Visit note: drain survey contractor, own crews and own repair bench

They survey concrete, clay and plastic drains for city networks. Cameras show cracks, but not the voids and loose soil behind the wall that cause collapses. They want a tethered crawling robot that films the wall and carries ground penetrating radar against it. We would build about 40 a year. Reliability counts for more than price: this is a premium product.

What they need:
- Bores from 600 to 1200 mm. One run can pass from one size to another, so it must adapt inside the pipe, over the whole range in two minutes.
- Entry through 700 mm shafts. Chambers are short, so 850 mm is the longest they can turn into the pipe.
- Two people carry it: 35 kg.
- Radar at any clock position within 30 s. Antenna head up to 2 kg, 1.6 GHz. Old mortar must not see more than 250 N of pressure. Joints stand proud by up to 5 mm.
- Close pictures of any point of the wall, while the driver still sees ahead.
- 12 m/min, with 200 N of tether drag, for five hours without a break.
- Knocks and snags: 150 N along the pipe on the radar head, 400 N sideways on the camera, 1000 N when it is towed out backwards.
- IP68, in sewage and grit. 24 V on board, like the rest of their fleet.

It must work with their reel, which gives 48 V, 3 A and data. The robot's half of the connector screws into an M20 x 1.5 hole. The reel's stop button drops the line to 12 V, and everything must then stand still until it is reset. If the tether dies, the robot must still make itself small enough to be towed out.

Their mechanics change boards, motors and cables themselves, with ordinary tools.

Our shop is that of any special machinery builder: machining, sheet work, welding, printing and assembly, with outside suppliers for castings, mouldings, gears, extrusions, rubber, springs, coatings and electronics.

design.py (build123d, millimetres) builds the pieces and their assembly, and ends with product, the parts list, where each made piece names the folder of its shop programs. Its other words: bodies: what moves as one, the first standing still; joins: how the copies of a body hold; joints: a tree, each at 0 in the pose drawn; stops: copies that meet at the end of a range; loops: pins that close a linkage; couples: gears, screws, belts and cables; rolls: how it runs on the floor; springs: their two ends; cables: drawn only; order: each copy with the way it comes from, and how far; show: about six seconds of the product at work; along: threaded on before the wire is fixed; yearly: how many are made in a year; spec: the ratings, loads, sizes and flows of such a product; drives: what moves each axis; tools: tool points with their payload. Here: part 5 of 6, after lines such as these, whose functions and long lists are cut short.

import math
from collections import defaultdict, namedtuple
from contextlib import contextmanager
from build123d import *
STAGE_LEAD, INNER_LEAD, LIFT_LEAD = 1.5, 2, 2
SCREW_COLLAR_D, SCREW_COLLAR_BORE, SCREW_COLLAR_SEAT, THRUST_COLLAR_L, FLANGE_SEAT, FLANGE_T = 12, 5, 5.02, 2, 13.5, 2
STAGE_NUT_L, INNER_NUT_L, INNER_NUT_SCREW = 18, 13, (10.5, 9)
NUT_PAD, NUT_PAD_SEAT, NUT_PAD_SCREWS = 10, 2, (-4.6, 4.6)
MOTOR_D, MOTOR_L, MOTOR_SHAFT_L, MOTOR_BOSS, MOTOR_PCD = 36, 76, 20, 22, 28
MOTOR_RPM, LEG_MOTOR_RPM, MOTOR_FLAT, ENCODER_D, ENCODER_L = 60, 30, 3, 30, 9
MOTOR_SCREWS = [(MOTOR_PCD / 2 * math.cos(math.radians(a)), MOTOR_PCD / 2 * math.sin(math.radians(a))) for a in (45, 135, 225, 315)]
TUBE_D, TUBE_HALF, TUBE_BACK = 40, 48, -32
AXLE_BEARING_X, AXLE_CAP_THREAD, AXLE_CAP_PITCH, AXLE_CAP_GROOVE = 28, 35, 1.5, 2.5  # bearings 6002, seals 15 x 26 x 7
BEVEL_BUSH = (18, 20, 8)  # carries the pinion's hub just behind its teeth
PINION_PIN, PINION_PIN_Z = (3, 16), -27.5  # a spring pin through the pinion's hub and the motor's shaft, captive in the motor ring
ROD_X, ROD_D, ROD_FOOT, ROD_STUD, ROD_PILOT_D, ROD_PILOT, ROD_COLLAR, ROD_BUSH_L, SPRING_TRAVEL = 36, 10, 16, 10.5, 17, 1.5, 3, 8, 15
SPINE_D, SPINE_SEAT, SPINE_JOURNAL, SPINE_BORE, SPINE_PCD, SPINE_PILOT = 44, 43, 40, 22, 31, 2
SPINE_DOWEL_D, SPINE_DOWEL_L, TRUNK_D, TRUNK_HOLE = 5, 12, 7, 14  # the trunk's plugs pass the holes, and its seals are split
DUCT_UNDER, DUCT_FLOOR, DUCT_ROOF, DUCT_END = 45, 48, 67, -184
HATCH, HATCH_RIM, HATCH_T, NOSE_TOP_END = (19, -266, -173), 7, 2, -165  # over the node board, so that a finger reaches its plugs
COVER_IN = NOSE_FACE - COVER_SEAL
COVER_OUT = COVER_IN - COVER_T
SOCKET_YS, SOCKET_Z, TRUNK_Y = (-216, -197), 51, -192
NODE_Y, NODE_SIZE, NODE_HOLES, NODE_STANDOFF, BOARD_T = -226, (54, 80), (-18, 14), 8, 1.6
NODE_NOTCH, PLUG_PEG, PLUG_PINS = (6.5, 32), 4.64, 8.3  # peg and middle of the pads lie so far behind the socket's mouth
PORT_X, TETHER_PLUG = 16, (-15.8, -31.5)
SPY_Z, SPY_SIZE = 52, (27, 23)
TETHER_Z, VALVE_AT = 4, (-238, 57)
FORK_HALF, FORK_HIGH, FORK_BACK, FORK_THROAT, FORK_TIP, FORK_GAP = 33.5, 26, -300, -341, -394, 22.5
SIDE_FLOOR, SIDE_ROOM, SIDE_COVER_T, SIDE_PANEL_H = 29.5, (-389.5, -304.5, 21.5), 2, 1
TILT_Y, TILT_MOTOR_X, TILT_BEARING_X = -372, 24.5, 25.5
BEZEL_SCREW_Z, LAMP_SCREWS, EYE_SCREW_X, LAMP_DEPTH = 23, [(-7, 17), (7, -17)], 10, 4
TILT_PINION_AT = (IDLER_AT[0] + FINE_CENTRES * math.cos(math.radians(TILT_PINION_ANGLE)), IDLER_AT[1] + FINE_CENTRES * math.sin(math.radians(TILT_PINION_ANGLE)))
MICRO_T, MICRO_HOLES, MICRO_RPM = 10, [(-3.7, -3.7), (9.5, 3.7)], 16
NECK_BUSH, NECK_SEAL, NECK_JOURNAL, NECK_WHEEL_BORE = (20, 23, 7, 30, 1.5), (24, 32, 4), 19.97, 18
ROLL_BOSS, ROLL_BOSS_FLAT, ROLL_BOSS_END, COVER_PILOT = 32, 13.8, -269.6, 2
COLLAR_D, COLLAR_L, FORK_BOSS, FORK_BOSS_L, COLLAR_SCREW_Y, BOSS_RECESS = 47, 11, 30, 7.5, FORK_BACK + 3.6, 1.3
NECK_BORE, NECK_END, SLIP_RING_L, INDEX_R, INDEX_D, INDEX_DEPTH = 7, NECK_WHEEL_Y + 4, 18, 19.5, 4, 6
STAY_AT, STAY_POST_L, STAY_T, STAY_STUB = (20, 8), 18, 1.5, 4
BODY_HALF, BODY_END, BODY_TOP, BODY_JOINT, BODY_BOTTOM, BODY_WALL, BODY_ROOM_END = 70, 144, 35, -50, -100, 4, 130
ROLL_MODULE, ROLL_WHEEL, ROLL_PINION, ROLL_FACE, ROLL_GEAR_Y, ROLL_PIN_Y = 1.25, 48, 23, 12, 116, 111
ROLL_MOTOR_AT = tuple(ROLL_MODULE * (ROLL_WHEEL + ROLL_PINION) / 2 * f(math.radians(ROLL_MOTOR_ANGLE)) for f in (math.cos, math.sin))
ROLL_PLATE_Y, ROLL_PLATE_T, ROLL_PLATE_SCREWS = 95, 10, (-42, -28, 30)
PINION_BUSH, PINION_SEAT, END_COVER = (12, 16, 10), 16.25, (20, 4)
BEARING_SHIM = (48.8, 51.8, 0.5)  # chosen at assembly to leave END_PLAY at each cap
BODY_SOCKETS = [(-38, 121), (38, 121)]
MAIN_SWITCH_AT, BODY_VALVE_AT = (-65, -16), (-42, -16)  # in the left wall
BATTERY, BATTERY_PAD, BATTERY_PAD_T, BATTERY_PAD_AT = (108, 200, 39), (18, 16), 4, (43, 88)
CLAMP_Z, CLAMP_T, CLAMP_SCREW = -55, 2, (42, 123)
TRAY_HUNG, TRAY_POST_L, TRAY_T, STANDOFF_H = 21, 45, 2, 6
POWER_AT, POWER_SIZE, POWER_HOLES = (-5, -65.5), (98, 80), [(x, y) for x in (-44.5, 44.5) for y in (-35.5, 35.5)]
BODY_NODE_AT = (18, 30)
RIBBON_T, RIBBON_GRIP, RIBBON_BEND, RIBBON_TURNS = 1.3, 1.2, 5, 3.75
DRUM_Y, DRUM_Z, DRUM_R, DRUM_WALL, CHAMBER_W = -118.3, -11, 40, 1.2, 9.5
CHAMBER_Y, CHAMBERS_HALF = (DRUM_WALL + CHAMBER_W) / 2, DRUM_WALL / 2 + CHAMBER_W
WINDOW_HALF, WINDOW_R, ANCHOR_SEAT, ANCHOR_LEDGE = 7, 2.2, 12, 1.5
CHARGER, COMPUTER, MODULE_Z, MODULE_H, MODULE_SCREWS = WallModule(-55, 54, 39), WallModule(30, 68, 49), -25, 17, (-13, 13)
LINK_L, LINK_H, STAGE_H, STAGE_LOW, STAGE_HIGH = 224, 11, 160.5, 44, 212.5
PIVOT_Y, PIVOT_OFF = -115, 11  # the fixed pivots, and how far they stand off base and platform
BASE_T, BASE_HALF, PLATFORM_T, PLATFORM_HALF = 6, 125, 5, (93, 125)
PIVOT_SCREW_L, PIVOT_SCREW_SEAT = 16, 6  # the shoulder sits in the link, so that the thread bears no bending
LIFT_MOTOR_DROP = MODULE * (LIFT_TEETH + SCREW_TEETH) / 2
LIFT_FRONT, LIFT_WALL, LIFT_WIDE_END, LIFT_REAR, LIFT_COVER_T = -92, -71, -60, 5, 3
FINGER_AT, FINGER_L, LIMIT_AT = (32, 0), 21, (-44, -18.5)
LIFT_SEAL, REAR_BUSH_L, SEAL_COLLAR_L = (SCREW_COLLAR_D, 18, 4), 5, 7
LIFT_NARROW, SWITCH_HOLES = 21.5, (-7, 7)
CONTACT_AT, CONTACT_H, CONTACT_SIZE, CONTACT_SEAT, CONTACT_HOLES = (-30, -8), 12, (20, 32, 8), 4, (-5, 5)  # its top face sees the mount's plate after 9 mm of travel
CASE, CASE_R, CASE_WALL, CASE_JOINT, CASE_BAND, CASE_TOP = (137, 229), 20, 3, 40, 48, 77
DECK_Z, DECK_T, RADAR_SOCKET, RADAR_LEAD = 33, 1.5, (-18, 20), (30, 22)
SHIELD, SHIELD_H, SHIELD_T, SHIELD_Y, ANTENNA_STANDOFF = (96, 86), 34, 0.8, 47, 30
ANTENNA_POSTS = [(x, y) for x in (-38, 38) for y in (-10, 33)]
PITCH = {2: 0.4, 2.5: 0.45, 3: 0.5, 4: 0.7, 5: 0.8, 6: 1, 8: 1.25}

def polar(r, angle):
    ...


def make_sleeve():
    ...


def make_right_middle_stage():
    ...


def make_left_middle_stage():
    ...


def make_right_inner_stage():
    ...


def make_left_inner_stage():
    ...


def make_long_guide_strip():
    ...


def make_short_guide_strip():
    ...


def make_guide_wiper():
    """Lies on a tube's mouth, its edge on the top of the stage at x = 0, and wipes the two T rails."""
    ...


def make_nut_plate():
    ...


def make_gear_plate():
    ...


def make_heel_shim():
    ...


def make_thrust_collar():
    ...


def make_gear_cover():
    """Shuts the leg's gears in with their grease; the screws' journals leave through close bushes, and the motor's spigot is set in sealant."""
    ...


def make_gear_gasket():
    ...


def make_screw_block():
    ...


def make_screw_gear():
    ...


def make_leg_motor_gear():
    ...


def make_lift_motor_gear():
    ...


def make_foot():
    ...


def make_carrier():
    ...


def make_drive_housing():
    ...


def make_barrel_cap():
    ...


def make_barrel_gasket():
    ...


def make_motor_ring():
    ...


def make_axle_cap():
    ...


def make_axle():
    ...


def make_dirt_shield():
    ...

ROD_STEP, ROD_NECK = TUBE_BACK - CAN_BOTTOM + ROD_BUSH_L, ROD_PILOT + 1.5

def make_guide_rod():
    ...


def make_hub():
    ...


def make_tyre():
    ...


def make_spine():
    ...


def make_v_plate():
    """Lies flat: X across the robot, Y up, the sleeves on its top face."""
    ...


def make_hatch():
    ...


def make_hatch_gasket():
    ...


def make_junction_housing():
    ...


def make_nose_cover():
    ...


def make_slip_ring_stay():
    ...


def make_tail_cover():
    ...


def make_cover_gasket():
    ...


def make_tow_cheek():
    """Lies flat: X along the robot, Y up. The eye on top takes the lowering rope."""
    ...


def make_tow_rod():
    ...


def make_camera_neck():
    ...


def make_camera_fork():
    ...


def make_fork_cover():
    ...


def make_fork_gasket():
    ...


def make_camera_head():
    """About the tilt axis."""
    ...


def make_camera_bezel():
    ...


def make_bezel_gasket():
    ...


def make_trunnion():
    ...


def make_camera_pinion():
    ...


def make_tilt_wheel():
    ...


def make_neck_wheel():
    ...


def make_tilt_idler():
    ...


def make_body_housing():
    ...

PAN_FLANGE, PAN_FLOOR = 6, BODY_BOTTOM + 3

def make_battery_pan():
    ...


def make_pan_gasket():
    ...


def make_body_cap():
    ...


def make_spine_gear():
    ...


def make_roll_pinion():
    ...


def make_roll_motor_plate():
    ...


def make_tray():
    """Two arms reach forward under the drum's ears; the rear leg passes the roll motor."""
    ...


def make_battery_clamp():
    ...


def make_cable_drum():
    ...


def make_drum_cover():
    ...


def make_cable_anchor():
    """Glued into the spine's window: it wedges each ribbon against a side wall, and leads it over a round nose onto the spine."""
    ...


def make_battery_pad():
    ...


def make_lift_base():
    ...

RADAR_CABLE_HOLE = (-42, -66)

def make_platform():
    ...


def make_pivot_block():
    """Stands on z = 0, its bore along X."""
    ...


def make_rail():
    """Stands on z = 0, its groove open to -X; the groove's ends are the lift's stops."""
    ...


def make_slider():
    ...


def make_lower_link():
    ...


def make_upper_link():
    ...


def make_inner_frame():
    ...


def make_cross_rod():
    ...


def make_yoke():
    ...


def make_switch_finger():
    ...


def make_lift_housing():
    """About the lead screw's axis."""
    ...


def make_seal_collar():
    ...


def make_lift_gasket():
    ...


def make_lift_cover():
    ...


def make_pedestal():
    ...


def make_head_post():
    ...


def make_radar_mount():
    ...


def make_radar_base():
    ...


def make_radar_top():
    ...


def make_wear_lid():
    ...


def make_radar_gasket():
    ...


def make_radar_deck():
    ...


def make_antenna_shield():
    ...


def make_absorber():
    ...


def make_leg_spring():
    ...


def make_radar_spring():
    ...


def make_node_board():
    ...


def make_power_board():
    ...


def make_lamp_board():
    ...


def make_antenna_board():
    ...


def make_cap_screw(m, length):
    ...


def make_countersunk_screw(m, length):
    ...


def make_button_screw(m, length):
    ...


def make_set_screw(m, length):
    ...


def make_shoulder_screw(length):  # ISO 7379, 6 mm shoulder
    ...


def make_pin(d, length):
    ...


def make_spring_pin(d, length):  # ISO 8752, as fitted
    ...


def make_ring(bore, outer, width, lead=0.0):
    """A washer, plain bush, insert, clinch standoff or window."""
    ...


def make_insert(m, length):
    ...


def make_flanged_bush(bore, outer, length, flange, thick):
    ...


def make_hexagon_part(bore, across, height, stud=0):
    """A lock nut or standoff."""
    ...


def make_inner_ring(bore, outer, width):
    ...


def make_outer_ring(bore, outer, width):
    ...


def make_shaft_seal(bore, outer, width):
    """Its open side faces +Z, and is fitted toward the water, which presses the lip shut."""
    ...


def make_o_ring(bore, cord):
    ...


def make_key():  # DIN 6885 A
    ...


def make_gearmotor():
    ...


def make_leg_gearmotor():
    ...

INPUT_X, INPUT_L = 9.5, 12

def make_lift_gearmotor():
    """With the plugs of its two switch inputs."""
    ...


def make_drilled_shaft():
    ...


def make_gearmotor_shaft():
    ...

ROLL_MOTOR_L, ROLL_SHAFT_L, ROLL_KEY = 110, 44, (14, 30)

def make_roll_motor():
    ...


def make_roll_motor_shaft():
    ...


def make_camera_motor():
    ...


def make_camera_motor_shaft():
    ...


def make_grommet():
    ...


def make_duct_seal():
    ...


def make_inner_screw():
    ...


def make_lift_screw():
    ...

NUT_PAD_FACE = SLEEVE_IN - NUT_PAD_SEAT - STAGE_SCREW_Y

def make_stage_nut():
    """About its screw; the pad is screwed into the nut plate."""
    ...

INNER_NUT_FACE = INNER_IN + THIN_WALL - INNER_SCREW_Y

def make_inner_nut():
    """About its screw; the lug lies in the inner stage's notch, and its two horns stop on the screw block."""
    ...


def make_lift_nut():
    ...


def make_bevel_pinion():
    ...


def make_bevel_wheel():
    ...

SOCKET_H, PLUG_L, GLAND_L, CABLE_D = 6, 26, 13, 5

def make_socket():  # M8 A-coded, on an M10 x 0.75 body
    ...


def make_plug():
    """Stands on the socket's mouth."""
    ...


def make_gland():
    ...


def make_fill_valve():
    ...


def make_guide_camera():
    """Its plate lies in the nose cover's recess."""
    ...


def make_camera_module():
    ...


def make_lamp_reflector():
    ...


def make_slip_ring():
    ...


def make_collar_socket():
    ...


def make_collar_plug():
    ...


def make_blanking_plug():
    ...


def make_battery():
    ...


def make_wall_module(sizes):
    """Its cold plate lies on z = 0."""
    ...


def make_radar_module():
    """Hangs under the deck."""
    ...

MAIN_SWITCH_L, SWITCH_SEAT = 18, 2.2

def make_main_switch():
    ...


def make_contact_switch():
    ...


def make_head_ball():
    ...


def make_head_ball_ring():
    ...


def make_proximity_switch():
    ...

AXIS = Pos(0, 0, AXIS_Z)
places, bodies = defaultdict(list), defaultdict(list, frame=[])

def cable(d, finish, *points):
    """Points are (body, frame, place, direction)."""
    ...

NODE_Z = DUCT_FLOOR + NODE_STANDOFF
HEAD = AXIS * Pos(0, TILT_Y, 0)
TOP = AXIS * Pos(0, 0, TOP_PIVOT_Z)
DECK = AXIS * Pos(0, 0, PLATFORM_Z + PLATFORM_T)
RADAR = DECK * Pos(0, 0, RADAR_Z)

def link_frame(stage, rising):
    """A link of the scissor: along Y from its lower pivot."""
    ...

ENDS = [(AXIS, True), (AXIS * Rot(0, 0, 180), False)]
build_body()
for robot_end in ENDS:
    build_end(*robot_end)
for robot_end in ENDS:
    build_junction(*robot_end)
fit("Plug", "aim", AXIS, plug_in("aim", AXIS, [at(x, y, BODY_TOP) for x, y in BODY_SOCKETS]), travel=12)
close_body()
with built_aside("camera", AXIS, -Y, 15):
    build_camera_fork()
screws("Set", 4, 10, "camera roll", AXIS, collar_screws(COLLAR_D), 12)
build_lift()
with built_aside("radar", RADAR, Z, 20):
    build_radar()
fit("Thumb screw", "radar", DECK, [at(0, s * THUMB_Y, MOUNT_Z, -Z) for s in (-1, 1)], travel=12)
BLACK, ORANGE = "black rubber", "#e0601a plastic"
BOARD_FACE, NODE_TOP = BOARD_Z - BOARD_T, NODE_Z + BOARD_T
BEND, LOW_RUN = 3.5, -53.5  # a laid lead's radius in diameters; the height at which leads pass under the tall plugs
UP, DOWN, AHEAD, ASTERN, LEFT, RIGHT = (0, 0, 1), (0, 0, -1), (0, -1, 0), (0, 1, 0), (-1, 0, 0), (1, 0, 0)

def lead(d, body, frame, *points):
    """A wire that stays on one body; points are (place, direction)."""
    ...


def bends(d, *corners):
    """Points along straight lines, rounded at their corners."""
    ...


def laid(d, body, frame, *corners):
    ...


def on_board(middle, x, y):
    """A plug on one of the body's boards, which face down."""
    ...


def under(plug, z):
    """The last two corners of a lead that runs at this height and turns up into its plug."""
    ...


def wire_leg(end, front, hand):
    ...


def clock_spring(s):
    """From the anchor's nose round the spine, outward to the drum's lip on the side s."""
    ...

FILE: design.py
def wire_trunk(end, front):
    """From its plug on the node board down between the legs and through the spine's seal. There the jacket ends, and the cores go on through anchor, drum and clamp to the power board."""
    s, jacket, mouth = -1 if front else 1, -BODY_ROOM_END - 8, NODE_Y + NODE_NOTCH[1]
    y, wall, lip, joint_z = DRUM_Y + s * CHAMBER_Y, WINDOW_HALF - RIBBON_T / 2, DRUM_R - RIBBON_T / 2, DRUM_Z - RIBBON_T / 2
    laid(RIBBON_T, "frame", end, (0, TRUNK_Y, DUCT_FLOOR), (0, TRUNK_Y, NODE_Z - 3), (0, HATCH[2] - 3, NODE_Z - 3), (0, HATCH[2] - 3, NODE_TOP + 5), (0, mouth, NODE_TOP + 5))
    laid(TRUNK_D, "frame", end, (0, TRUNK_Y, DUCT_FLOOR), (0, TRUNK_Y, 0), (0, jacket, 0))
    inside = [(0, jacket, 0), (0, y, 0)] if front else [(0, -jacket, 0), (0, ROLL_PIN_Y + 13, 0), (wall, ROLL_PIN_Y + 5, 0), (wall, y, 0)]
    inside += [(s * wall, y, -ANCHOR_SEAT + 3)] if front else []
    anchor = [(s * wall, y, -(SPINE_SEAT + RIBBON_T) / 2), (0, y, -(SPINE_SEAT + RIBBON_T) / 2)]
    plug = on_board(POWER_AT, 32, -4 if front else 31)
    outside = [(s * 55.5, y, joint_z), (s * 55.5, y, -38)] + ([(-48, -86, CLAMP_Z + CLAMP_T + 2)] if front else [(28, -108, LOW_RUN), (-26, -80, LOW_RUN), (-26, -50, LOW_RUN)])
    cable(RIBBON_T, BLACK, *(("frame", AXIS, *point) for point in bends(RIBBON_T, *inside, *anchor)), *clock_spring(s),
          *(("aim", AXIS, *point) for point in bends(RIBBON_T, (s * (lip - 0.6), y, DRUM_Z + RIBBON_BEND + 1), (s * lip, y, joint_z), *outside, *under(plug, LOW_RUN))))


def wire_lift(s, *last):
    """Along the roof to the fixed pivot, then up the lower links and the upper frame, so that it bends but never slides."""
    x, y = BODY_SOCKETS[s > 0]
    lower, upper, top = link_frame(0, True), link_frame(1, False), BODY_TOP + SOCKET_H + PLUG_L
    cable(CABLE_D - 1, BLACK, ("aim", AXIS, (x, y, top), UP), ("aim", AXIS, (x - s * 12, y + 2, top + 12), (-s, 0, 0)), ("aim", AXIS, (x - s * 24, y + 4, top - 8), DOWN), ("aim", AXIS, (s * 14, y - 16, BODY_TOP + 3), AHEAD),
          ("aim", AXIS, (s * 14, PIVOT_Y + 48, BODY_TOP + 3), AHEAD), ("aim", AXIS, (s * 30, PIVOT_Y + 20, BODY_TOP + 12), (s, 0, 1)),
          ("lower links", lower, (s * 46, 45, 0), ASTERN), ("lower links", lower, (s * 37, 75, 0), ASTERN), ("lower links", lower, (s * 33, LINK_L / 2, 0), ASTERN), ("lower links", lower, (s * 37, LINK_L - 75, 0), ASTERN),
          ("lower links", lower, (s * 44, LINK_L - 45, 0), ASTERN), ("lower links", lower, (s * 20, LINK_L - 28, 16), (0, 0.7, 1)),
          ("upper frame", upper, (s * 39, 50, 0), ASTERN), ("upper frame", upper, (s * 33, LINK_L / 2, 0), ASTERN), ("upper frame", upper, (s * 39, LINK_L - 60, 0), ASTERN), *last)


for robot_end in ENDS:
    wire_trunk(*robot_end)
    for leg_hand in (1, -1):
        wire_leg(*robot_end, leg_hand)
LIFT_TERMINAL = (LIFT_WALL + MOTOR_L + ENCODER_L, -LIFT_MOTOR_DROP)
RADAR_PLUG = (-CASE[0] / 2 - SOCKET_H - PLUG_L, *RADAR_SOCKET)
wire_lift(1, ("platform", TOP, (40, -98, -50), DOWN), ("platform", TOP, (26, -78, -66), (-0.6, 1, 0)), ("platform", TOP, (8, 0, -59), ASTERN), ("platform", TOP, (2, LIFT_TERMINAL[0] + 16, LIFT_TERMINAL[1] - 13), UP),
          ("platform", TOP, (0, *LIFT_TERMINAL), AHEAD))
wire_lift(-1, ("platform", TOP, (-38, -82, -14), (0, 1, 1.5)), ("platform", DECK, (*RADAR_CABLE_HOLE, -PLATFORM_T), UP), ("platform", DECK, (*RADAR_CABLE_HOLE, 2), UP), ("platform", DECK, (-58, -52, 18), (-1, 1, 0.4)),
          ("radar", RADAR, (RADAR_PLUG[0] - 13, RADAR_PLUG[1] - 3, 4), UP), ("radar", RADAR, RADAR_PLUG, RIGHT))
INPUT_END = LIFT_TERMINAL[0] + INPUT_L
lead(2, "platform", TOP, ((LIFT_NARROW + 2.4, LIMIT_AT[0] + 10, LIMIT_AT[1]), ASTERN), ((LIFT_NARROW + 2.4, INPUT_END, LIFT_TERMINAL[1]), ASTERN), ((INPUT_X + 7, INPUT_END + 7, LIFT_TERMINAL[1]), LEFT), ((INPUT_X, INPUT_END, LIFT_TERMINAL[1]), AHEAD))
SWITCH_LEAD = (RADAR_CABLE_HOLE[0] + 2.4, RADAR_CABLE_HOLE[1] + 2.2)
cable(2, BLACK, ("platform", DECK, (CONTACT_AT[0], CONTACT_AT[1] - 9, CONTACT_H + 4), AHEAD), ("platform", DECK, (-35, -55, 9), (-0.4, -1, 0)), ("platform", DECK, (*SWITCH_LEAD, 1), DOWN), ("platform", DECK, (*SWITCH_LEAD, -7), DOWN),
      ("platform", TOP, (-35, -58, -16), (0.4, 1, -1)), ("platform", TOP, (-25, -35, -25), ASTERN), ("platform", TOP, (-24, INPUT_END, -30), ASTERN),
      ("platform", TOP, (-INPUT_X - 7, INPUT_END + 7, LIFT_TERMINAL[1]), RIGHT), ("platform", TOP, (-INPUT_X, INPUT_END, LIFT_TERMINAL[1]), AHEAD))


MODULE_FACE, MODULE_LEAD_Z = BODY_HALF - BODY_WALL - MODULE_H, -46


def module_lead(d, module, y, plug, *corners):
    """From the face of the charger or computer to a plug on the tray, by way of corners."""
    start = (MODULE_FACE, module.y + y, MODULE_LEAD_Z)
    laid(d, "aim", AXIS, start, *corners, *under(plug, corners[-1][2] if corners else MODULE_LEAD_Z))


ROOF_LEADS = [(x, y, BODY_TOP - 8) for x, y in BODY_SOCKETS]
laid(3, "aim", AXIS, ROOF_LEADS[1], (*BODY_SOCKETS[1], -51), *under(on_board(BODY_NODE_AT, -PORT_X, 29), -51))  # lift motor
lead(2, "aim", AXIS, (ROOF_LEADS[0], DOWN), ((-50, 117, 6), (-1, -0.5, -1)), ((-60, 101, -3), AHEAD), ((-50, 83, -2), (0.6, -1, 0)),
     *bends(2, (-51, 60, -2), (-51, -26, -2), (-59, -48, -2), (-59, -48, -47), *under(on_board(POWER_AT, 43.5, -8), -47)))  # the radar's supply
lead(2, "aim", AXIS, (ROOF_LEADS[0], DOWN), ((-47, 115, 9), (-1, -0.5, -1)), ((-59, 101, 1), AHEAD), ((-50, 86, 4), (1, -0.6, 0.5)), ((-34, 79, 17), (1, -0.3, 0.6)), ((0, 74, 26), RIGHT), ((34, 62, 0), DOWN),
     ((MODULE_FACE, COMPUTER.y + 26, -12), RIGHT))  # the radar's Ethernet
module_lead(1.5, COMPUTER, -25, on_board(BODY_NODE_AT, 2, -36))  # the two cameras' video
module_lead(1.5, COMPUTER, -28, on_board(BODY_NODE_AT, -9, -36))
module_lead(1.5, COMPUTER, 10.5, on_board(BODY_NODE_AT, -PORT_X, 10.5))  # CAN
module_lead(2, COMPUTER, -32, on_board(POWER_AT, -24, 35), (38, -11, MODULE_LEAD_Z))  # supply, recovery and reset contacts
module_lead(1.5, COMPUTER, -21, on_board(POWER_AT, 43.5, 23), (0, 1, MODULE_LEAD_Z), (-8, -14, LOW_RUN + 1.5), (-48.5, -23, LOW_RUN + 1.5))  # the tether pair, for the modem
module_lead(1.5, CHARGER, -20, on_board(POWER_AT, 6, -31), (38, -75, MODULE_LEAD_Z), (20, -79, LOW_RUN))
module_lead(1.5, CHARGER, -24, on_board(POWER_AT, -13.5, -21))  # its three contacts
laid(1.5, "aim", AXIS, (MAIN_SWITCH_L - BODY_HALF, *MAIN_SWITCH_AT), (-42, *MAIN_SWITCH_AT), (-42, -53, MAIN_SWITCH_AT[1]), (-62, -53, MAIN_SWITCH_AT[1]), (-62, -53, -45), *under(on_board(POWER_AT, 43.5, 5), -45))
ROLL_LEAD = (ROLL_MOTOR_AT[0] + 14, ROLL_PLATE_Y - ROLL_MOTOR_L - ENCODER_L / 2, ROLL_MOTOR_AT[1] - 5.4)
laid(2, "aim", AXIS, ROLL_LEAD, (-6, ROLL_LEAD[1], -39), (-6, 12, -49), *under(on_board(BODY_NODE_AT, PORT_X, 10.5), -49))
BATTERY_LEAD_Z = PAN_FLOOR + BATTERY[2] + 1.5
for k in (-1, 1):  # the battery's two leads lie in a loop on the pack, and let the pan drop 200 mm
    pole, side = on_board(POWER_AT, -43.5, 22 + 2.5 * k), BATTERY[0] / 2
    laid(2, "aim", AXIS, (side, 30 + 2 * k, -74), (side + 8, 30 + 2 * k, -74), (side + 8, 30 + 2 * k, BATTERY_LEAD_Z), (30 + 2 * k, 30 + 2 * k, BATTERY_LEAD_Z), (30 + 2 * k, 76 + 2 * k, BATTERY_LEAD_Z),
         (-2 * k, 76 + 2 * k, BATTERY_LEAD_Z), (-2 * k, -10 - 2 * k, BATTERY_LEAD_Z), *under(pole, BATTERY_LEAD_Z))
NODE_MOUTH = (BODY_NODE_AT[0], BODY_NODE_AT[1] + NODE_NOTCH[1], BOARD_FACE - 4)
NODE_FEED = on_board(POWER_AT, 14, 32)
laid(1.5, "aim", AXIS, NODE_FEED, (*NODE_FEED[:2], LOW_RUN - 1), (-8, -18, LOW_RUN - 1), (NODE_MOUTH[0], 10, LOW_RUN + 2), (NODE_MOUTH[0], 78, LOW_RUN + 2), (NODE_MOUTH[0], 78, NODE_MOUTH[2]), NODE_MOUTH)
NODE_SIGNALS = on_board(POWER_AT, -2, 35)
laid(2, "aim", AXIS, NODE_SIGNALS, (*NODE_SIGNALS[:2], -49), *under(on_board(BODY_NODE_AT, 9.6, 23.5), -49))
TETHER_LEAD = (TETHER_PLUG[0], NODE_Y + TETHER_PLUG[1])
laid(1.5, "frame", ENDS[1][0], (0, COVER_OUT + 12, TETHER_Z), (0, -269.5, TETHER_Z), (-12, -274, NODE_Z - 8), (-12, -274, DUCT_ROOF - 1.5), (-12, -263, DUCT_ROOF - 1.5), (*TETHER_LEAD, DUCT_ROOF + 5), (*TETHER_LEAD, NODE_TOP))
lead(1.5, "frame", AXIS, ((0, COVER_OUT + 17, SPY_Z), ASTERN), ((-8, -268, NODE_Z + 2), UP), ((-9, -262, NODE_TOP), DOWN))
lead(1.5, "frame", AXIS, ((19.4, -275, 34.3), (2, 0, 1)), ((22, -271, NODE_Z), UP), ((16, -250, NODE_TOP), DOWN))
lead(1, "frame", AXIS, ((0, COVER_IN + COVER_PILOT + 4, -INDEX_R), ASTERN), ((-12.5, -272, -13.5), (-1, 0, 1)), ((-19, -273, 0), (-0.2, 0, 1)), ((-24, -272, 30), UP), ((-22, -269, NODE_TOP + 3), UP), ((-16, -249.5, NODE_TOP), DOWN))
for plug_x, strand_x in ((2, -0.8), (14, 0.8)):  # camera with lamps, and tilt motor: to the slip ring, and on to the collar's socket
    lead(1, "frame", AXIS, ((plug_x, -262, NODE_TOP), UP), ((plug_x, -269, NODE_Z), DOWN), ((strand_x, -257, 10), DOWN), ((strand_x, NECK_END + 4, 0), AHEAD))
    lead(1, "camera roll", AXIS, ((strand_x, NECK_END - SLIP_RING_L, 0), AHEAD), ((strand_x, FORK_BACK + FORK_BOSS_L + 8, 0), AHEAD))
cable(0.6, BLACK, ("camera roll", AXIS, (0, FORK_BACK - 2.3, 0), AHEAD), ("camera roll", AXIS, (0, SIDE_ROOM[1] - 2, 0), AHEAD),
      ("camera roll", AXIS, (-31.5, FORK_THROAT + 8, 0), AHEAD), ("camera roll", HEAD, (-33.4, 6, 0), AHEAD), ("camera tilt", HEAD, (-30, 0, 0), RIGHT), ("camera tilt", HEAD, (-14, 0, 0), RIGHT), ("camera tilt", HEAD, (-6, -5, 0), AHEAD))
lead(0.6, "camera roll", AXIS, ((1.5, FORK_BACK - 2.3, 0), AHEAD), ((1.5, SIDE_ROOM[1] - 2, 0), AHEAD), ((TILT_MOTOR_X - MICRO_T, TILT_PINION_AT[0], 12), RIGHT))
lead(3, "radar", RADAR, ((8 - CASE[0] / 2, *RADAR_SOCKET), RIGHT), ((-38, 15.5 - SHIELD_Y, 22), AHEAD))
lead(3, "radar", RADAR, *(((RADAR_LEAD[0], s * (SHIELD_Y - 15.5), RADAR_LEAD[1]), ASTERN) for s in (-1, 1)))

for feed_y in (-SHIELD_Y, SHIELD_Y):  # the antennas' coaxial feeds
    lead(2, "radar", RADAR, ((0, feed_y, DECK_Z), UP), ((0, feed_y, DECK_Z + DECK_T + SHIELD_T + ANTENNA_STANDOFF), UP))

# ======== Pieces ========
SOLID = ("aluminium 6061-T6", "anodised aluminium")
EXTRUDED = ("aluminium 6063-T6", "anodised aluminium")
SHEET = ("aluminium 5052-H32", "aluminium")
STAINLESS = ("stainless steel 303", "stainless steel")
HARDENING = ("stainless steel 420", "stainless steel")
GEAR_STEEL = ("steel C45", "blackened steel")
BRASS = ("brass C360", "brass")
ACETAL = ("acetal (POM)", "light grey plastic")
RUBBER = ("rubber NBR", "black rubber")
FOAM = ("foam", "dark grey foam")
BOARD = ("FR4", "green plastic")
MADE = {
    **dict.fromkeys(("Sleeve", "Right middle stage", "Left middle stage", "Right inner stage", "Left inner stage"), EXTRUDED),
    **dict.fromkeys(("Nut plate", "Gear plate", "Gear cover", "Hatch", "Screw block", "Foot", "Carrier", "Drive housing", "Barrel cap", "Motor ring", "Axle cap", "Dirt shield", "Hub", "V plate", "Junction housing", "Nose cover", "Tail cover",
                     "Tow cheek", "Camera neck", "Camera fork", "Fork cover", "Camera head", "Camera bezel", "Body housing", "Battery pan", "Body cap", "Roll motor plate", "Lift base", "Platform", "Pivot block", "Rail",
                     "Lower link", "Upper link", "Lift housing", "Lift cover", "Pedestal", "Radar mount"), SOLID),
    **dict.fromkeys(("Spine", "Inner frame", "Yoke", "Guide rod"), ("aluminium 7075-T6", "anodised aluminium")),
    **dict.fromkeys(("Tray", "Radar deck", "Antenna shield", "Slip ring stay"), SHEET),
    **dict.fromkeys(("Axle", "Head post", "Tow rod", "Trunnion", "Cross rod", "Switch finger"), STAINLESS),
    **dict.fromkeys(("Screw gear", "Leg motor gear"), HARDENING),
    **dict.fromkeys(("Spine gear", "Roll pinion"), GEAR_STEEL),
    **dict.fromkeys(("Lift motor gear", "Camera pinion", "Tilt wheel", "Neck wheel", "Tilt idler", "Slider"), BRASS),
    **dict.fromkeys(("Long guide strip", "Short guide strip"), ACETAL),
    **dict.fromkeys(("Tyre", "Cover gasket", "Fork gasket", "Bezel gasket", "Pan gasket", "Barrel gasket", "Gear gasket", "Hatch gasket", "Lift gasket", "Guide wiper"), RUBBER),
    **dict.fromkeys(("Battery pad", "Absorber", "Radar gasket"), FOAM),
    **dict.fromkeys(("Leg spring", "Radar spring"), ("stainless steel 304", "stainless steel")),
    "Radar base": ("PA12", "#d2691e paint"), "Radar top": ("PA12", "#d8d8d8 paint"), "Wear lid": ("PA12", "#e6e6e6 plastic"),
    **dict.fromkeys(("Node board", "Power board", "Lamp board", "Antenna board"), BOARD),
    **dict.fromkeys(("Thrust collar", "Seal collar"), HARDENING),
    **dict.fromkeys(("Heel shim", "Battery clamp"), SHEET),
    **dict.fromkeys(("Cable drum", "Drum cover", "Cable anchor"), ("PA12", "white plastic")),
}
BEARINGS = {"Axle bearing": ("BEARING 6002", 15, 32, 9, 0),
            "Tilt bearing": ("ball bearing 6701-2RS, 12 x 18 x 4", 12, 18, 4, 3), "Body bearing": ("thin section bearing 40 x 52 x 7, radial, 3.4 kN", 40, 52, 7, 33)}
SCREW_STANDARDS = {"Cap": "ISO4762", "Countersunk": "ISO10642", "Button": "ISO7380", "Set": "ISO4026"}


def bought(name, material, finish, grams, *threads):
    return {"bought": name, "material": material, "finish": finish, "grams": grams, **({"threads": list(threads)} if threads else {})}


def thread(male, d, start, end, pitch=None):
    ends = [list(p) if isinstance(p, tuple) else [0, 0, p] for p in (start, end)]
    return {"male": male, "d": d, "pitch": pitch or PITCH[d], "from": ends[0], "to": ends[1]}


def threads_down(d, spots, depth):
    return [thread(False, d, (x, y, 0), (x, y, -depth)) for x, y in spots]


GEARMOTOR = "sealed brushless planetary gear motor 36 mm, 24 V 1.3 A, 100:1, 60 rpm, 3 N m, shaft 8 cross-drilled 3, with Hall sensors and CAN driver"
LEG_MOTOR = "sealed brushless planetary gear motor 36 mm, 24 V 1.3 A, 200:1, 30 rpm, 5.5 N m, with multi-turn absolute encoder and CAN driver"
LIFT_MOTOR = "sealed brushless planetary gear motor 36 mm, 24 V 1.3 A, 100:1, 60 rpm, 3 N m, with multi-turn absolute encoder, CAN driver and two plugged 24 V sensor inputs"
SLIP_RING = "capsule slip ring 7 x 18, 12 ways of 1 A, for video"
HEAD_BALL = "plastic spherical bearing, bore 10, outside 19, ball 9 wide"
ROLL_MOTOR = "brushless planetary gear motor 42 mm, 24 V 1.6 A, 500:1, 6 rpm, 15 N m, keyed shaft 12 x 44, with brake, multi-turn absolute encoder and CAN driver"
CAMERA_MOTOR = "micro worm gear motor 12 V 0.15 A, 16 rpm, 0.2 N m, with Hall encoder"
STAGE_SET, INNER_SET, LIFT_SET = (f"lead screw set Tr8 x {lead}, {length} long, stainless, ends machined, with bronze {nut} nut and its two thread wipers" for lead, length, nut in ((STAGE_LEAD, 212, "block"), (INNER_LEAD, 214, "block"), (LIFT_LEAD, 215, "flange")))
STEEL, BRONZE, PLATED = ("stainless steel", "stainless steel"), ("bronze", "bronze, brass-coloured"), ("brass", "nickel")
NITRILE, BUSH_PLASTIC = ("rubber NBR", "black rubber"), ("filled pa6 with solid lubricant", "dark grey plastic")
COLD_PLATE = [thread(False, 3, (x, 0, 0), (x, 0, 6)) for x in MODULE_SCREWS]
BOUGHT = {
    "Gearmotor": bought(GEARMOTOR, *STEEL, 350, *threads_down(3, MOTOR_SCREWS, 7)), "Gearmotor shaft": bought(GEARMOTOR, *STEEL, 11),
    "Leg gearmotor": bought(LEG_MOTOR, *STEEL, 390, *threads_down(3, MOTOR_SCREWS, 7)), "Leg gearmotor shaft": bought(LEG_MOTOR, *STEEL, 11),
    "Lift gearmotor": bought(LIFT_MOTOR, *STEEL, 375, *threads_down(3, MOTOR_SCREWS, 7)), "Lift gearmotor shaft": bought(LIFT_MOTOR, *STEEL, 11),
    "Roll motor": bought(ROLL_MOTOR, *STEEL, 720, *threads_down(3, [polar(17.5, 45 + 90 * k) for k in range(4)], 7)), "Roll motor shaft": bought(ROLL_MOTOR, *STEEL, 35),
    "Camera motor": bought(CAMERA_MOTOR, "steel and brass", "steel", 18), "Camera motor shaft": bought(CAMERA_MOTOR, *STEEL, 1),
    "Stage screw": bought(STAGE_SET, *STEEL, 62), "Stage nut": bought(STAGE_SET, *BRONZE, 32, *(thread(False, 4, (0, NUT_PAD_FACE, z), (0, NUT_PAD_FACE + 10, z)) for z in NUT_PAD_SCREWS)),
    "Inner screw": bought(INNER_SET, *STEEL, 62),
    "Inner nut": bought(INNER_SET, *BRONZE, 48, *(thread(False, 3, (s * INNER_NUT_SCREW[0], INNER_NUT_FACE, INNER_NUT_SCREW[1]), (s * INNER_NUT_SCREW[0], INNER_NUT_FACE + 7, INNER_NUT_SCREW[1])) for s in (-1, 1))),
    "Lift screw": bought(LIFT_SET, *STEEL, 62), "Lift nut": bought(LIFT_SET, *BRONZE, 13),
    "Bevel pinion": bought("case-hardened bevel gear, module 1, 15 teeth, blind bore 8, ground hub 18, cross-drilled 3", "steel 16MnCr5", "blackened steel", 26),
    "Bevel wheel": bought("case-hardened bevel gear, module 1, 30 teeth, bore 15", "steel 16MnCr5", "blackened steel", 49),
    "Thrust bush": bought("flanged solid bronze bush 5 x 9 x 8, flange 13 x 2, with grease grooves", *BRONZE, 3.2),
    "Rear thrust bush": bought("flanged solid bronze bush 5 x 9 x 5, flange 13 x 2, with grease grooves", *BRONZE, 2.8), "Screw bush": bought("sintered bronze bush 5 x 8 x 8", *BRONZE, 1.6),
    "Rod bush": bought("plain bush 10 x 12 x 8, plastic", *BUSH_PLASTIC, 0.4), "Can bush": bought("plain bush 16 x 18 x 8, plastic", *BUSH_PLASTIC, 0.6),
    "Bevel bush": bought("wrapped bronze bush 18 x 20 x 8", *BRONZE, 4), "Pivot bush": bought("flanged plain bush 6 x 8 x 8, flange 12, plastic", *BUSH_PLASTIC, 0.35),
    "Neck bush": bought("flanged plain bush 20 x 23 x 7, flange 30 x 1.5, plastic", *BUSH_PLASTIC, 1.7),
    "Pinion bush": bought("sintered bronze bush 12 x 16 x 10", *BRONZE, 6), "End cover": bought("gearbox end cover seal 20 x 4, nbr on steel", *NITRILE, 2.5),
    "Block bush": bought("plain bush 6 x 8 x 10, plastic", *BUSH_PLASTIC, 0.3), "Head ball": bought(HEAD_BALL, *BUSH_PLASTIC, 1.2), "Head ball ring": bought(HEAD_BALL, *BUSH_PLASTIC, 0.8),
    "Axle seal": bought("rotary shaft seal 15 x 26 x 7, nbr, stainless spring", *NITRILE, 5.5), "Neck seal": bought("rotary shaft seal 24 x 32 x 4, nbr, stainless spring", *NITRILE, 3),
    "Body seal": bought("rotary shaft seal 40 x 47 x 4, nbr, stainless spring", *NITRILE, 4), "Lift seal": bought("rotary shaft seal 12 x 18 x 4, nbr, stainless spring", *NITRILE, 1.3),
    "Blanking plug": bought("rubber blanking plug for a 4 mm hole", *NITRILE, 0.1), "Bearing shim": bought("laminated shim ring 48.8 x 51.8 x 0.5, stainless", *STEEL, 0.9),
    "Motor O-ring": {"bought": "ORING 35.5x1"}, "Trunnion O-ring": {"bought": "ORING 10.5x1"}, "Cap O-ring": {"bought": "ORING 49.5x1.5"},
    "Axle O-ring": {"bought": "ORING 32x2"}, "Collar O-ring": {"bought": "ORING 8x2"},
    "Spine seal": bought("split cable sealing insert for a 22 mm bore, 10 long, for one 7 mm cable", *NITRILE, 5), "Duct seal": bought("split sealing grommet for a 14 mm hole in 3 mm wall, for one 7 mm cable", *NITRILE, 1),
    "Grommet": bought("rubber grommet for a 13 mm hole in 5 mm plate, bore 9.5", *NITRILE, 1),
    "Key": bought("parallel key DIN6885 A 4 x 4 x 14, stainless", *STEEL, 1.6),
    "Rod washer": bought("large washer ISO7093 M5, 15 x 1, A2", *STEEL, 1.2), "Hub washer": bought("large washer ISO7093 M6, 18 x 1.6, A2", *STEEL, 2.8),
    "Rod end washer": bought("large washer ISO7093 M3, 9 x 0.8, A2", *STEEL, 0.35),
    "Pivot screw": bought("shoulder screw 6 x 16, M5, ISO 7379, A2", *STEEL, 7.2, thread(True, 5, -2.4, -9.5)),
    "Switch spacer": bought("aluminium round spacer M3 x 12, plain, outside 6", "aluminium", "aluminium", 0.65),
    "Main switch": bought("latching piezo switch M16 x 1 with O-ring, 36 V DC 3 A, IP68", *STEEL, 18, thread(True, 16, 0, -MAIN_SWITCH_L, 1)),
    "Switch nut": bought("hex lock nut M16x1, 19 across flats, 3 high", *PLATED, 2.8, thread(False, 16, 0, 3, 1)),
    "Thumb screw": bought("knurled thumb screw M4 x 10, with collar, head 16 x 9.5", *STEEL, 8.5, thread(True, 4, 0, -10)),
    "Insert M3": {"bought": "INSERT M3x6"}, "Insert M4": {"bought": "INSERT M4x8"}, "Tray standoff": {"bought": "STANDOFF M3x6"},
    "Board standoff": bought("threaded hexagon spacer M3, 8 long, nickel-plated", *PLATED, 1.3, thread(False, 3, NODE_STANDOFF, 0)),
    "Tray post": bought("male-female hexagon standoff M3 x 45 + 6, 5.5 across flats, aluminium", "aluminium", "aluminium", 3.2, thread(False, 3, TRAY_POST_L, TRAY_POST_L - 8), thread(True, 3, 0, -6)),
    "Antenna post": bought("male-female hexagon standoff M3 x 30 + 6, 5.5 across flats, nylon", "PA6", "white plastic", 0.9, thread(False, 3, ANTENNA_STANDOFF, ANTENNA_STANDOFF - 8), thread(True, 3, 0, -6)),
    "Socket": bought("circular connector M8 A, 6 pins, panel, front mount with O-ring, IP68, 30 V, 2 A", *PLATED, 8, thread(True, 10, 0, -8, 0.75), thread(False, 8, SOCKET_H, 0.5, 1)),
    "Plug": bought("moulded cable plug M8 A, 6 pins, IP68, 30 V, 2 A", "TPU and brass", "nickel", 7, thread(True, 8, 0, -5, 1)),
    "Socket nut": bought("hex lock nut M10x0.75, 13 across flats, 2.5 high", *PLATED, 1.4, thread(False, 10, 0, 2.5, 0.75)),
    "Camera nut": bought("hex lock nut M12x1, 15 across flats, 2.5 high", *PLATED, 1.7, thread(False, 12, 0, 2.5, 1)),
    "Cable gland": bought("brass cable gland M8 x 1 with O-ring, cable 3 to 5 mm, IP68", *PLATED, 8, thread(True, 8, 0, -5, 1)),
    "Tether socket": bought("underwater bulkhead socket M20 x 1.5, 4 pins, 300 V 10 A, IP68", *STEEL, 58, thread(True, 20, 0, -12, 1.5)),
    "Fill valve": bought("vacuum test and nitrogen fill valve M8 x 1 with O-ring and cap", *STEEL, 11, thread(True, 8, 0, -7, 1)),
    "Guide camera": bought("sealed wide-angle panel camera with lamps, 12 V 1.5 W, M12 x 1 with O-ring", "aluminium and glass", "aluminium", 16, thread(True, 12, 0, -14, 1)),
    "Camera module": bought("autofocus camera module 2.14 megapixels, 12 V 2 W", "aluminium and glass", "black plastic", 30, *threads_down(2, [(s * EYE_SCREW_X, 0) for s in (-1, 1)], 5.5)),
    "Camera window": bought("sapphire window 28 x 2, anti-fog coated", "glass", "dark grey glass", 4.9), "Lamp window": bought("glass window 10 x 2", "glass", "clear", 0.4),
    "Lamp reflector": bought("reflector 8 x 5 for a power LED, 60 degree beam", "PC", "chrome", 0.1),
    "Slip ring": bought(SLIP_RING, *STEEL, 3), "Slip ring stub": bought(SLIP_RING, *STEEL, 1),
    "Collar socket": bought("keyed miniature socket insert, 7 mm, 12 ways of 1 A", "PPS", "black plastic", 0.6), "Collar plug": bought("keyed miniature plug insert, 7 mm, 12 ways of 1 A", "PPS", "black plastic", 0.8),
    "Index switch": bought("cylindrical Hall switch 4 x 10, 3.3 V", "PBT", "black plastic", 0.3), "Index magnet": bought("neodymium disc magnet 4 x 2, epoxy coated", "neodymium", "nickel", 0.2),
    "Stay post": bought("male-female hexagon standoff M3 x 18 + 5, 5.5 across flats, nickel-plated", *PLATED, 3.5, thread(False, 3, STAY_POST_L, STAY_POST_L - 8), thread(True, 3, 0, -5)),
    "Battery": bought("lithium-ion battery pack 7S 25.2 V 14 Ah, with protection board, fuse, thermistor and a 300 mm lead with keyed XT30 plug", "lithium cells", "blue plastic", 1750),
    "Charger": bought("DC-DC charger module, 48 V in, 29.4 V 4 A out, with input-good, input-low and input-dead contacts and a cold plate", "aluminium and FR4", "black plastic", 70, *COLD_PLATE),
    "Computer": bought("embedded computer with video encoder, tilt and pressure sensors, two relay outputs, power-line modem and a cold plate, 24 V 8 W", "aluminium and FR4", "black plastic", 85, *COLD_PLATE),
    "Radar transceiver": bought("pulse radar transmitter and receiver module, 1.6 GHz, 12 V 3 W", "aluminium and FR4", "aluminium", 150, *threads_down(3, ANTENNA_POSTS, 6)),
    "Radar digitiser": bought("radar sampling and power module with Ethernet, 24 V 4 W", "aluminium and FR4", "aluminium", 150, *threads_down(3, ANTENNA_POSTS, 6)),
    "Proximity switch": bought("flat inductive proximity switch, 24 V PNP, 3 mm on all metals, IP68", "PBT", "grey plastic", 5),
    "Contact switch": bought("flat inductive proximity switch 20 x 32 x 8, 24 V PNP, 8 mm on all metals, IP68", "PBT", "grey plastic", 14),
}
for part, (name, bore, outer, width, grams) in BEARINGS.items():
    for ring, share in (("inner", 0.3), ("outer", 0.7)):
        BOUGHT[f"{part} {ring} ring"] = bought(name, "bearing steel", "steel", round(share * grams, 1)) if grams else {"bought": name}
# Body, nose and tail have a valve, each wheel drive and the radar a test port: they are leak-tested at 0.3 bar of vacuum and filled with dry nitrogen to the outside pressure.
# Screws, guide rods and axle caps are set with medium-strength threadlocker.
# A screw that passes the wall of a dry room has an O-ring in a groove under its head, which is left out of its shape
for part in places:
    if " screw M" in part:
        *sealing, kind, _, size = part.split()
        BOUGHT[part] = {"bought": f"{SCREW_STANDARDS[kind.title()]} {size} A2" + (" sealing screw with O-ring under the head" if sealing else ""), "material": "stainless steel A2", "finish": "stainless steel"}
    elif part.startswith("Spring pin"):
        pin_d, pin_l = map(int, part.split()[-1].split("x"))
        BOUGHT[part] = bought(f"slotted spring pin ISO 8752 {pin_d} x {pin_l}, heavy duty, martensitic stainless", *STEEL, round(0.0037 * pin_d**2 * pin_l, 2))
    elif part.startswith("Pin "):
        BOUGHT[part] = {"bought": f"ISO2338 {part.split()[-1]}"}
BOUGHT["Pin 6x40"] = bought("dowel pin ISO 8734 6 x 40, hardened martensitic stainless", "stainless steel 420", "stainless steel", 8.7)  # the top sliders bend it
MADE_THREADS = {
    "Drive housing": [thread(False, *words) for s in (-1, 1) for words in ((8, (s * ROD_X, 0, TUBE_BACK + ROD_PILOT), (s * ROD_X, 0, TUBE_BACK + ROD_PILOT + ROD_STUD), 1), (AXLE_CAP_THREAD, (s * (TUBE_HALF - AXLE_CAP_GROOVE), 0, 0), (s * (TUBE_HALF - 8), 0, 0), AXLE_CAP_PITCH))],
    "Guide rod": [thread(True, 8, -ROD_NECK, -ROD_STUD, 1)], "Axle cap": [thread(True, AXLE_CAP_THREAD, -AXLE_CAP_GROOVE, -7.6, AXLE_CAP_PITCH)],
    "Yoke": [thread(False, 5, (*FINGER_AT, -7.5), (*FINGER_AT, 1.5))], "Switch finger": [thread(True, 5, 1.6, 8)],
}


def copies(piece, shape):
    return [place * shape for place in places[piece]]


if __name__ == "__main__":
    assembly = Compound(children=[
        *copies("Sleeve", make_sleeve()),  # Sleeve
        *copies("Right middle stage", make_right_middle_stage()),  # Right middle stage
        *copies("Left middle stage", make_left_middle_stage()),  # Left middle stage
        *copies("Right inner stage", make_right_inner_stage()),  # Right inner stage
        *copies("Left inner stage", make_left_inner_stage()),  # Left inner stage
        *copies("Nut plate", make_nut_plate()),  # Nut plate
        *copies("Gear plate", make_gear_plate()),  # Gear plate
        *copies("Screw block", make_screw_block()),  # Screw block
        *copies("Foot", make_foot()),  # Foot
        *copies("Carrier", make_carrier()),  # Carrier
        *copies("Drive housing", make_drive_housing()),  # Drive housing
        *copies("Barrel cap", make_barrel_cap()),  # Barrel cap
        *copies("Motor ring", make_motor_ring()),  # Motor ring
        *copies("Axle cap", make_axle_cap()),  # Axle cap
        *copies("Dirt shield", make_dirt_shield()),  # Dirt shield
        *copies("Hub", make_hub()),  # Hub
        *copies("V plate", make_v_plate()),  # V plate
        *copies("Junction housing", make_junction_housing()),  # Junction housing
        *copies("Nose cover", make_nose_cover()),  # Nose cover
        *copies("Tail cover", make_tail_cover()),  # Tail cover
        *copies("Tow cheek", make_tow_cheek()),  # Tow cheek
        *copies("Camera neck", make_camera_neck()),  # Camera neck
        *copies("Camera fork", make_camera_fork()),  # Camera fork
        *copies("Fork cover", make_fork_cover()),  # Fork cover
        *copies("Camera head", make_camera_head()),  # Camera head
        *copies("Camera bezel", make_camera_bezel()),  # Camera bezel
        *copies("Body housing", make_body_housing()),  # Body housing
        *copies("Battery pan", make_battery_pan()),  # Battery pan
        *copies("Body cap", make_body_cap()),  # Body cap
        *copies("Roll motor plate", make_roll_motor_plate()),  # Roll motor plate
        *copies("Lift base", make_lift_base()),  # Lift base
        *copies("Platform", make_platform()),  # Platform
        *copies("Pivot block", make_pivot_block()),  # Pivot block
        *copies("Rail", make_rail()),  # Rail
        *copies("Lower link", make_lower_link()),  # Lower link
        *copies("Upper link", make_upper_link()),  # Upper link
        *copies("Lift housing", make_lift_housing()),  # Lift housing
        *copies("Lift cover", make_lift_cover()),  # Lift cover
        *copies("Pedestal", make_pedestal()),  # Pedestal
        *copies("Radar mount", make_radar_mount()),  # Radar mount
        *copies("Spine", make_spine()),  # Spine
        *copies("Inner frame", make_inner_frame()),  # Inner frame
        *copies("Yoke", make_yoke()),  # Yoke
        *copies("Tray", make_tray()),  # Tray
        *copies("Radar deck", make_radar_deck()),  # Radar deck
        *copies("Antenna shield", make_antenna_shield()),  # Antenna shield
        *copies("Axle", make_axle()),  # Axle
        *copies("Guide rod", make_guide_rod()),  # Guide rod
        *copies("Head post", make_head_post()),  # Head post
        *copies("Tow rod", make_tow_rod()),  # Tow rod
        *copies("Trunnion", make_trunnion()),  # Trunnion
        *copies("Cross rod", make_cross_rod()),  # Cross rod
        *copies("Switch finger", make_switch_finger()),  # Switch finger
        *copies("Screw gear", make_screw_gear()),  # Screw gear
        *copies("Spine gear", make_spine_gear()),  # Spine gear
        *copies("Roll pinion", make_roll_pinion()),  # Roll pinion
        *copies("Leg motor gear", make_leg_motor_gear()),  # Leg motor gear
        *copies("Lift motor gear", make_lift_motor_gear()),  # Lift motor gear
        *copies("Camera pinion", make_camera_pinion()),  # Camera pinion
        *copies("Tilt wheel", make_tilt_wheel()),  # Tilt wheel
        *copies("Neck wheel", make_neck_wheel()),  # Neck wheel
        *copies("Tilt idler", make_tilt_idler()),  # Tilt idler
        *copies("Slider", make_slider()),  # Slider
        *copies("Long guide strip", make_long_guide_strip()),  # Long guide strip
        *copies("Short guide strip", make_short_guide_strip()),  # Short guide strip
        *copies("Tyre", make_tyre()),  # Tyre
        *copies("Cover gasket", make_cover_gasket()),  # Cover gasket
        *copies("Fork gasket", make_fork_gasket()),  # Fork gasket
        *copies("Bezel gasket", make_bezel_gasket()),  # Bezel gasket
        *copies("Pan gasket", make_pan_gasket()),  # Pan gasket
        *copies("Barrel gasket", make_barrel_gasket()),  # Barrel gasket
        *copies("Battery pad", make_battery_pad()),  # Battery pad
        *copies("Absorber", make_absorber()),  # Absorber
        *copies("Radar gasket", make_radar_gasket()),  # Radar gasket
        *copies("Leg spring", make_leg_spring()),  # Leg spring
        *copies("Radar spring", make_radar_spring()),  # Radar spring
        *copies("Radar base", make_radar_base()),  # Radar base
        *copies("Radar top", make_radar_top()),  # Radar top
        *copies("Wear lid", make_wear_lid()),  # Wear lid
        *copies("Node board", make_node_board()),  # Node board
        *copies("Power board", make_power_board()),  # Power board
        *copies("Lamp board", make_lamp_board()),  # Lamp board
        *copies("Antenna board", make_antenna_board()),  # Antenna board
        *copies("Gear cover", make_gear_cover()),  # Gear cover
        *copies("Gear gasket", make_gear_gasket()),  # Gear gasket
        *copies("Guide wiper", make_guide_wiper()),  # Guide wiper
        *copies("Hatch", make_hatch()),  # Hatch
        *copies("Hatch gasket", make_hatch_gasket()),  # Hatch gasket
        *copies("Lift gasket", make_lift_gasket()),  # Lift gasket
        *copies("Slip ring stay", make_slip_ring_stay()),  # Slip ring stay
        *copies("Heel shim", make_heel_shim()),  # Heel shim
        *copies("Thrust collar", make_thrust_collar()),  # Thrust collar
        *copies("Seal collar", make_seal_collar()),  # Seal collar
        *copies("Battery clamp", make_battery_clamp()),  # Battery clamp
        *copies("Cable drum", make_cable_drum()),  # Cable drum
        *copies("Drum cover", make_drum_cover()),  # Drum cover
        *copies("Cable anchor", make_cable_anchor()),  # Cable anchor
        *copies("Antenna post", make_hexagon_part(3, 5.5, ANTENNA_STANDOFF, 6)),  # Antenna post
        *copies("Axle O-ring", make_o_ring(32, 2)),  # Axle O-ring
        *copies("Axle bearing inner ring", make_inner_ring(*BEARINGS["Axle bearing"][1:4])),  # Axle bearing inner ring
        *copies("Axle bearing outer ring", make_outer_ring(*BEARINGS["Axle bearing"][1:4])),  # Axle bearing outer ring
        *copies("Axle seal", make_shaft_seal(15, 26, 7)),  # Axle seal
        *copies("Battery", make_battery()),  # Battery
        *copies("Bearing shim", make_ring(*BEARING_SHIM)),  # Bearing shim
        *copies("Bevel bush", make_ring(*BEVEL_BUSH, 0.4)),  # Bevel bush
        *copies("Bevel pinion", make_bevel_pinion()),  # Bevel pinion
        *copies("Bevel wheel", make_bevel_wheel()),  # Bevel wheel
        *copies("Blanking plug", make_blanking_plug()),  # Blanking plug
        *copies("Block bush", make_ring(6, 8, 10)),  # Block bush
        *copies("Board standoff", make_hexagon_part(3, 5.5, NODE_STANDOFF)),  # Board standoff
        *copies("Body bearing inner ring", make_inner_ring(*BEARINGS["Body bearing"][1:4])),  # Body bearing inner ring
        *copies("Body bearing outer ring", make_outer_ring(*BEARINGS["Body bearing"][1:4])),  # Body bearing outer ring
        *copies("Body seal", make_shaft_seal(40, 47, 4)),  # Body seal
        *copies("Button screw M3x5", make_button_screw(3, 5)),  # Button screw M3x5
        *copies("Button screw M3x8", make_button_screw(3, 8)),  # Button screw M3x8
        *copies("Button screw M5x10", make_button_screw(5, 10)),  # Button screw M5x10
        *copies("Button screw M5x16", make_button_screw(5, 16)),  # Button screw M5x16
        *copies("Cable gland", make_gland()),  # Cable gland
        *copies("Camera module", make_camera_module()),  # Camera module
        *copies("Camera motor", make_camera_motor()),  # Camera motor
        *copies("Camera motor shaft", make_camera_motor_shaft()),  # Camera motor shaft
        *copies("Camera nut", make_hexagon_part(12, 15, 2.5)),  # Camera nut
        *copies("Camera window", make_ring(0, 28, 2)),  # Camera window
        *copies("Can bush", make_ring(ROD_FOOT, ROD_FOOT + 2, ROD_BUSH_L)),  # Can bush
        *copies("Cap O-ring", make_o_ring(49.5, 1.5)),  # Cap O-ring
        *copies("Cap screw M2.5x10", make_cap_screw(2.5, 10)),  # Cap screw M2.5x10
        *copies("Cap screw M2.5x12", make_cap_screw(2.5, 12)),  # Cap screw M2.5x12
        *copies("Cap screw M2.5x20", make_cap_screw(2.5, 20)),  # Cap screw M2.5x20
        *copies("Cap screw M2.5x6", make_cap_screw(2.5, 6)),  # Cap screw M2.5x6
        *copies("Cap screw M2.5x8", make_cap_screw(2.5, 8)),  # Cap screw M2.5x8
        *copies("Cap screw M2x14", make_cap_screw(2, 14)),  # Cap screw M2x14
        *copies("Cap screw M2x6", make_cap_screw(2, 6)),  # Cap screw M2x6
        *copies("Cap screw M3x10", make_cap_screw(3, 10)),  # Cap screw M3x10
        *copies("Cap screw M3x20", make_cap_screw(3, 20)),  # Cap screw M3x20
        *copies("Cap screw M3x25", make_cap_screw(3, 25)),  # Cap screw M3x25
        *copies("Cap screw M4x12", make_cap_screw(4, 12)),  # Cap screw M4x12
        *copies("Cap screw M4x16", make_cap_screw(4, 16)),  # Cap screw M4x16
        *copies("Cap screw M6x12", make_cap_screw(6, 12)),  # Cap screw M6x12
        *copies("Charger", make_wall_module(CHARGER)),  # Charger
        *copies("Collar O-ring", make_o_ring(8, 2)),  # Collar O-ring
        *copies("Collar plug", make_collar_plug()),  # Collar plug
        *copies("Collar socket", make_collar_socket()),  # Collar socket
        *copies("Computer", make_wall_module(COMPUTER)),  # Computer
        *copies("Contact switch", make_contact_switch()),  # Contact switch
        *copies("Countersunk screw M3x10", make_countersunk_screw(3, 10)),  # Countersunk screw M3x10
        *copies("Countersunk screw M3x12", make_countersunk_screw(3, 12)),  # Countersunk screw M3x12
        *copies("Countersunk screw M3x16", make_countersunk_screw(3, 16)),  # Countersunk screw M3x16
        *copies("Countersunk screw M3x8", make_countersunk_screw(3, 8)),  # Countersunk screw M3x8
        *copies("Countersunk screw M4x12", make_countersunk_screw(4, 12)),  # Countersunk screw M4x12
        *copies("Countersunk screw M4x16", make_countersunk_screw(4, 16)),  # Countersunk screw M4x16
        *copies("Countersunk screw M4x20", make_countersunk_screw(4, 20)),  # Countersunk screw M4x20
        *copies("Countersunk screw M5x16", make_countersunk_screw(5, 16)),  # Countersunk screw M5x16
        *copies("Duct seal", make_duct_seal()),  # Duct seal
        *copies("End cover", make_ring(0, *END_COVER)),  # End cover
        *copies("Fill valve", make_fill_valve()),  # Fill valve
        *copies("Gearmotor", make_gearmotor()),  # Gearmotor
        *copies("Gearmotor shaft", make_drilled_shaft()),  # Gearmotor shaft
        *copies("Grommet", make_grommet()),  # Grommet
        *copies("Guide camera", make_guide_camera()),  # Guide camera
        *copies("Head ball", make_head_ball()),  # Head ball
        *copies("Head ball ring", make_head_ball_ring()),  # Head ball ring
        *copies("Hub washer", make_ring(6.4, 18, 1.6)),  # Hub washer
        *copies("Index magnet", make_ring(0, INDEX_D, 2)),  # Index magnet
        *copies("Index switch", make_pin(INDEX_D, 10)),  # Index switch
        *copies("Inner nut", make_inner_nut()),  # Inner nut
        *copies("Inner screw", make_inner_screw()),  # Inner screw
        *copies("Insert M3", make_insert(3, 6)),  # Insert M3
        *copies("Insert M4", make_insert(4, 8)),  # Insert M4
        *copies("Key", make_key()),  # Key
        *copies("Lamp reflector", make_lamp_reflector()),  # Lamp reflector
        *copies("Lamp window", make_ring(0, 10, 2)),  # Lamp window
        *copies("Leg gearmotor", make_leg_gearmotor()),  # Leg gearmotor
        *copies("Leg gearmotor shaft", make_gearmotor_shaft()),  # Leg gearmotor shaft
        *copies("Lift gearmotor", make_lift_gearmotor()),  # Lift gearmotor
        *copies("Lift gearmotor shaft", make_gearmotor_shaft()),  # Lift gearmotor shaft
        *copies("Lift nut", make_lift_nut()),  # Lift nut
        *copies("Lift screw", make_lift_screw()),  # Lift screw
        *copies("Lift seal", make_shaft_seal(*LIFT_SEAL)),  # Lift seal
        *copies("Main switch", make_main_switch()),  # Main switch
        *copies("Motor O-ring", make_o_ring(35.5, 1)),  # Motor O-ring
        *copies("Neck bush", make_flanged_bush(*NECK_BUSH)),  # Neck bush
        *copies("Neck seal", make_shaft_seal(*NECK_SEAL)),  # Neck seal
        *copies("Pin 4x12", make_pin(4, 12)),  # Pin 4x12
        *copies("Pin 4x16", make_pin(4, 16)),  # Pin 4x16
        *copies("Pin 4x8", make_pin(4, 8)),  # Pin 4x8
        *copies("Pin 5x12", make_pin(SPINE_DOWEL_D, SPINE_DOWEL_L)),  # Pin 5x12
        *copies("Pin 6x40", make_pin(6, 40)),  # Pin 6x40
        *copies("Pinion bush", make_ring(*PINION_BUSH)),  # Pinion bush
        *copies("Pivot bush", make_flanged_bush(6, 8, 8, 12, 1)),  # Pivot bush
        *copies("Pivot screw", make_shoulder_screw(PIVOT_SCREW_L)),  # Pivot screw
        *copies("Plug", make_plug()),  # Plug
        *copies("Proximity switch", make_proximity_switch()),  # Proximity switch
        *copies("Radar digitiser", make_radar_module()),  # Radar digitiser
        *copies("Radar transceiver", make_radar_module()),  # Radar transceiver
        *copies("Rear thrust bush", make_flanged_bush(5, 9, REAR_BUSH_L, 13, FLANGE_T)),  # Rear thrust bush
        *copies("Rod bush", make_ring(ROD_D, ROD_D + 2, ROD_BUSH_L)),  # Rod bush
        *copies("Rod end washer", make_ring(3.2, 9, 0.8)),  # Rod end washer
        *copies("Rod washer", make_ring(5.3, 15, 1)),  # Rod washer
        *copies("Roll motor", make_roll_motor()),  # Roll motor
        *copies("Roll motor shaft", make_roll_motor_shaft()),  # Roll motor shaft
        *copies("Screw bush", make_ring(5, 8, 8)),  # Screw bush
        *copies("Sealing button screw M4x6", make_button_screw(4, 6)),  # Sealing button screw M4x6
        *copies("Sealing cap screw M3x10", make_cap_screw(3, 10)),  # Sealing cap screw M3x10
        *copies("Sealing countersunk screw M3x16", make_countersunk_screw(3, 16)),  # Sealing countersunk screw M3x16
        *copies("Sealing countersunk screw M3x6", make_countersunk_screw(3, 6)),  # Sealing countersunk screw M3x6
        *copies("Sealing countersunk screw M3x8", make_countersunk_screw(3, 8)),  # Sealing countersunk screw M3x8
        *copies("Sealing countersunk screw M5x12", make_countersunk_screw(5, 12)),  # Sealing countersunk screw M5x12
        *copies("Set screw M4x10", make_set_screw(4, 10)),  # Set screw M4x10
        *copies("Set screw M4x4", make_set_screw(4, 4)),  # Set screw M4x4
        *copies("Set screw M4x5", make_set_screw(4, 5)),  # Set screw M4x5
        *copies("Slip ring", make_slip_ring()),  # Slip ring
        *copies("Slip ring stub", make_pin(STAY_STUB, 16)),  # Slip ring stub
        *copies("Socket", make_socket()),  # Socket
        *copies("Socket nut", make_hexagon_part(10, 13, 2.5)),  # Socket nut
        *copies("Spine seal", make_ring(TRUNK_D, SPINE_BORE + 2, 10)),  # Spine seal
        *copies("Spring pin 2x10", make_spring_pin(2, 10)),  # Spring pin 2x10
        *copies("Spring pin 3x16", make_spring_pin(*PINION_PIN)),  # Spring pin 3x16
        *copies("Spring pin 4x24", make_spring_pin(4, 24)),  # Spring pin 4x24
        *copies("Spring pin 5x50", make_spring_pin(5, 50)),  # Spring pin 5x50
        *copies("Stage nut", make_stage_nut()),  # Stage nut
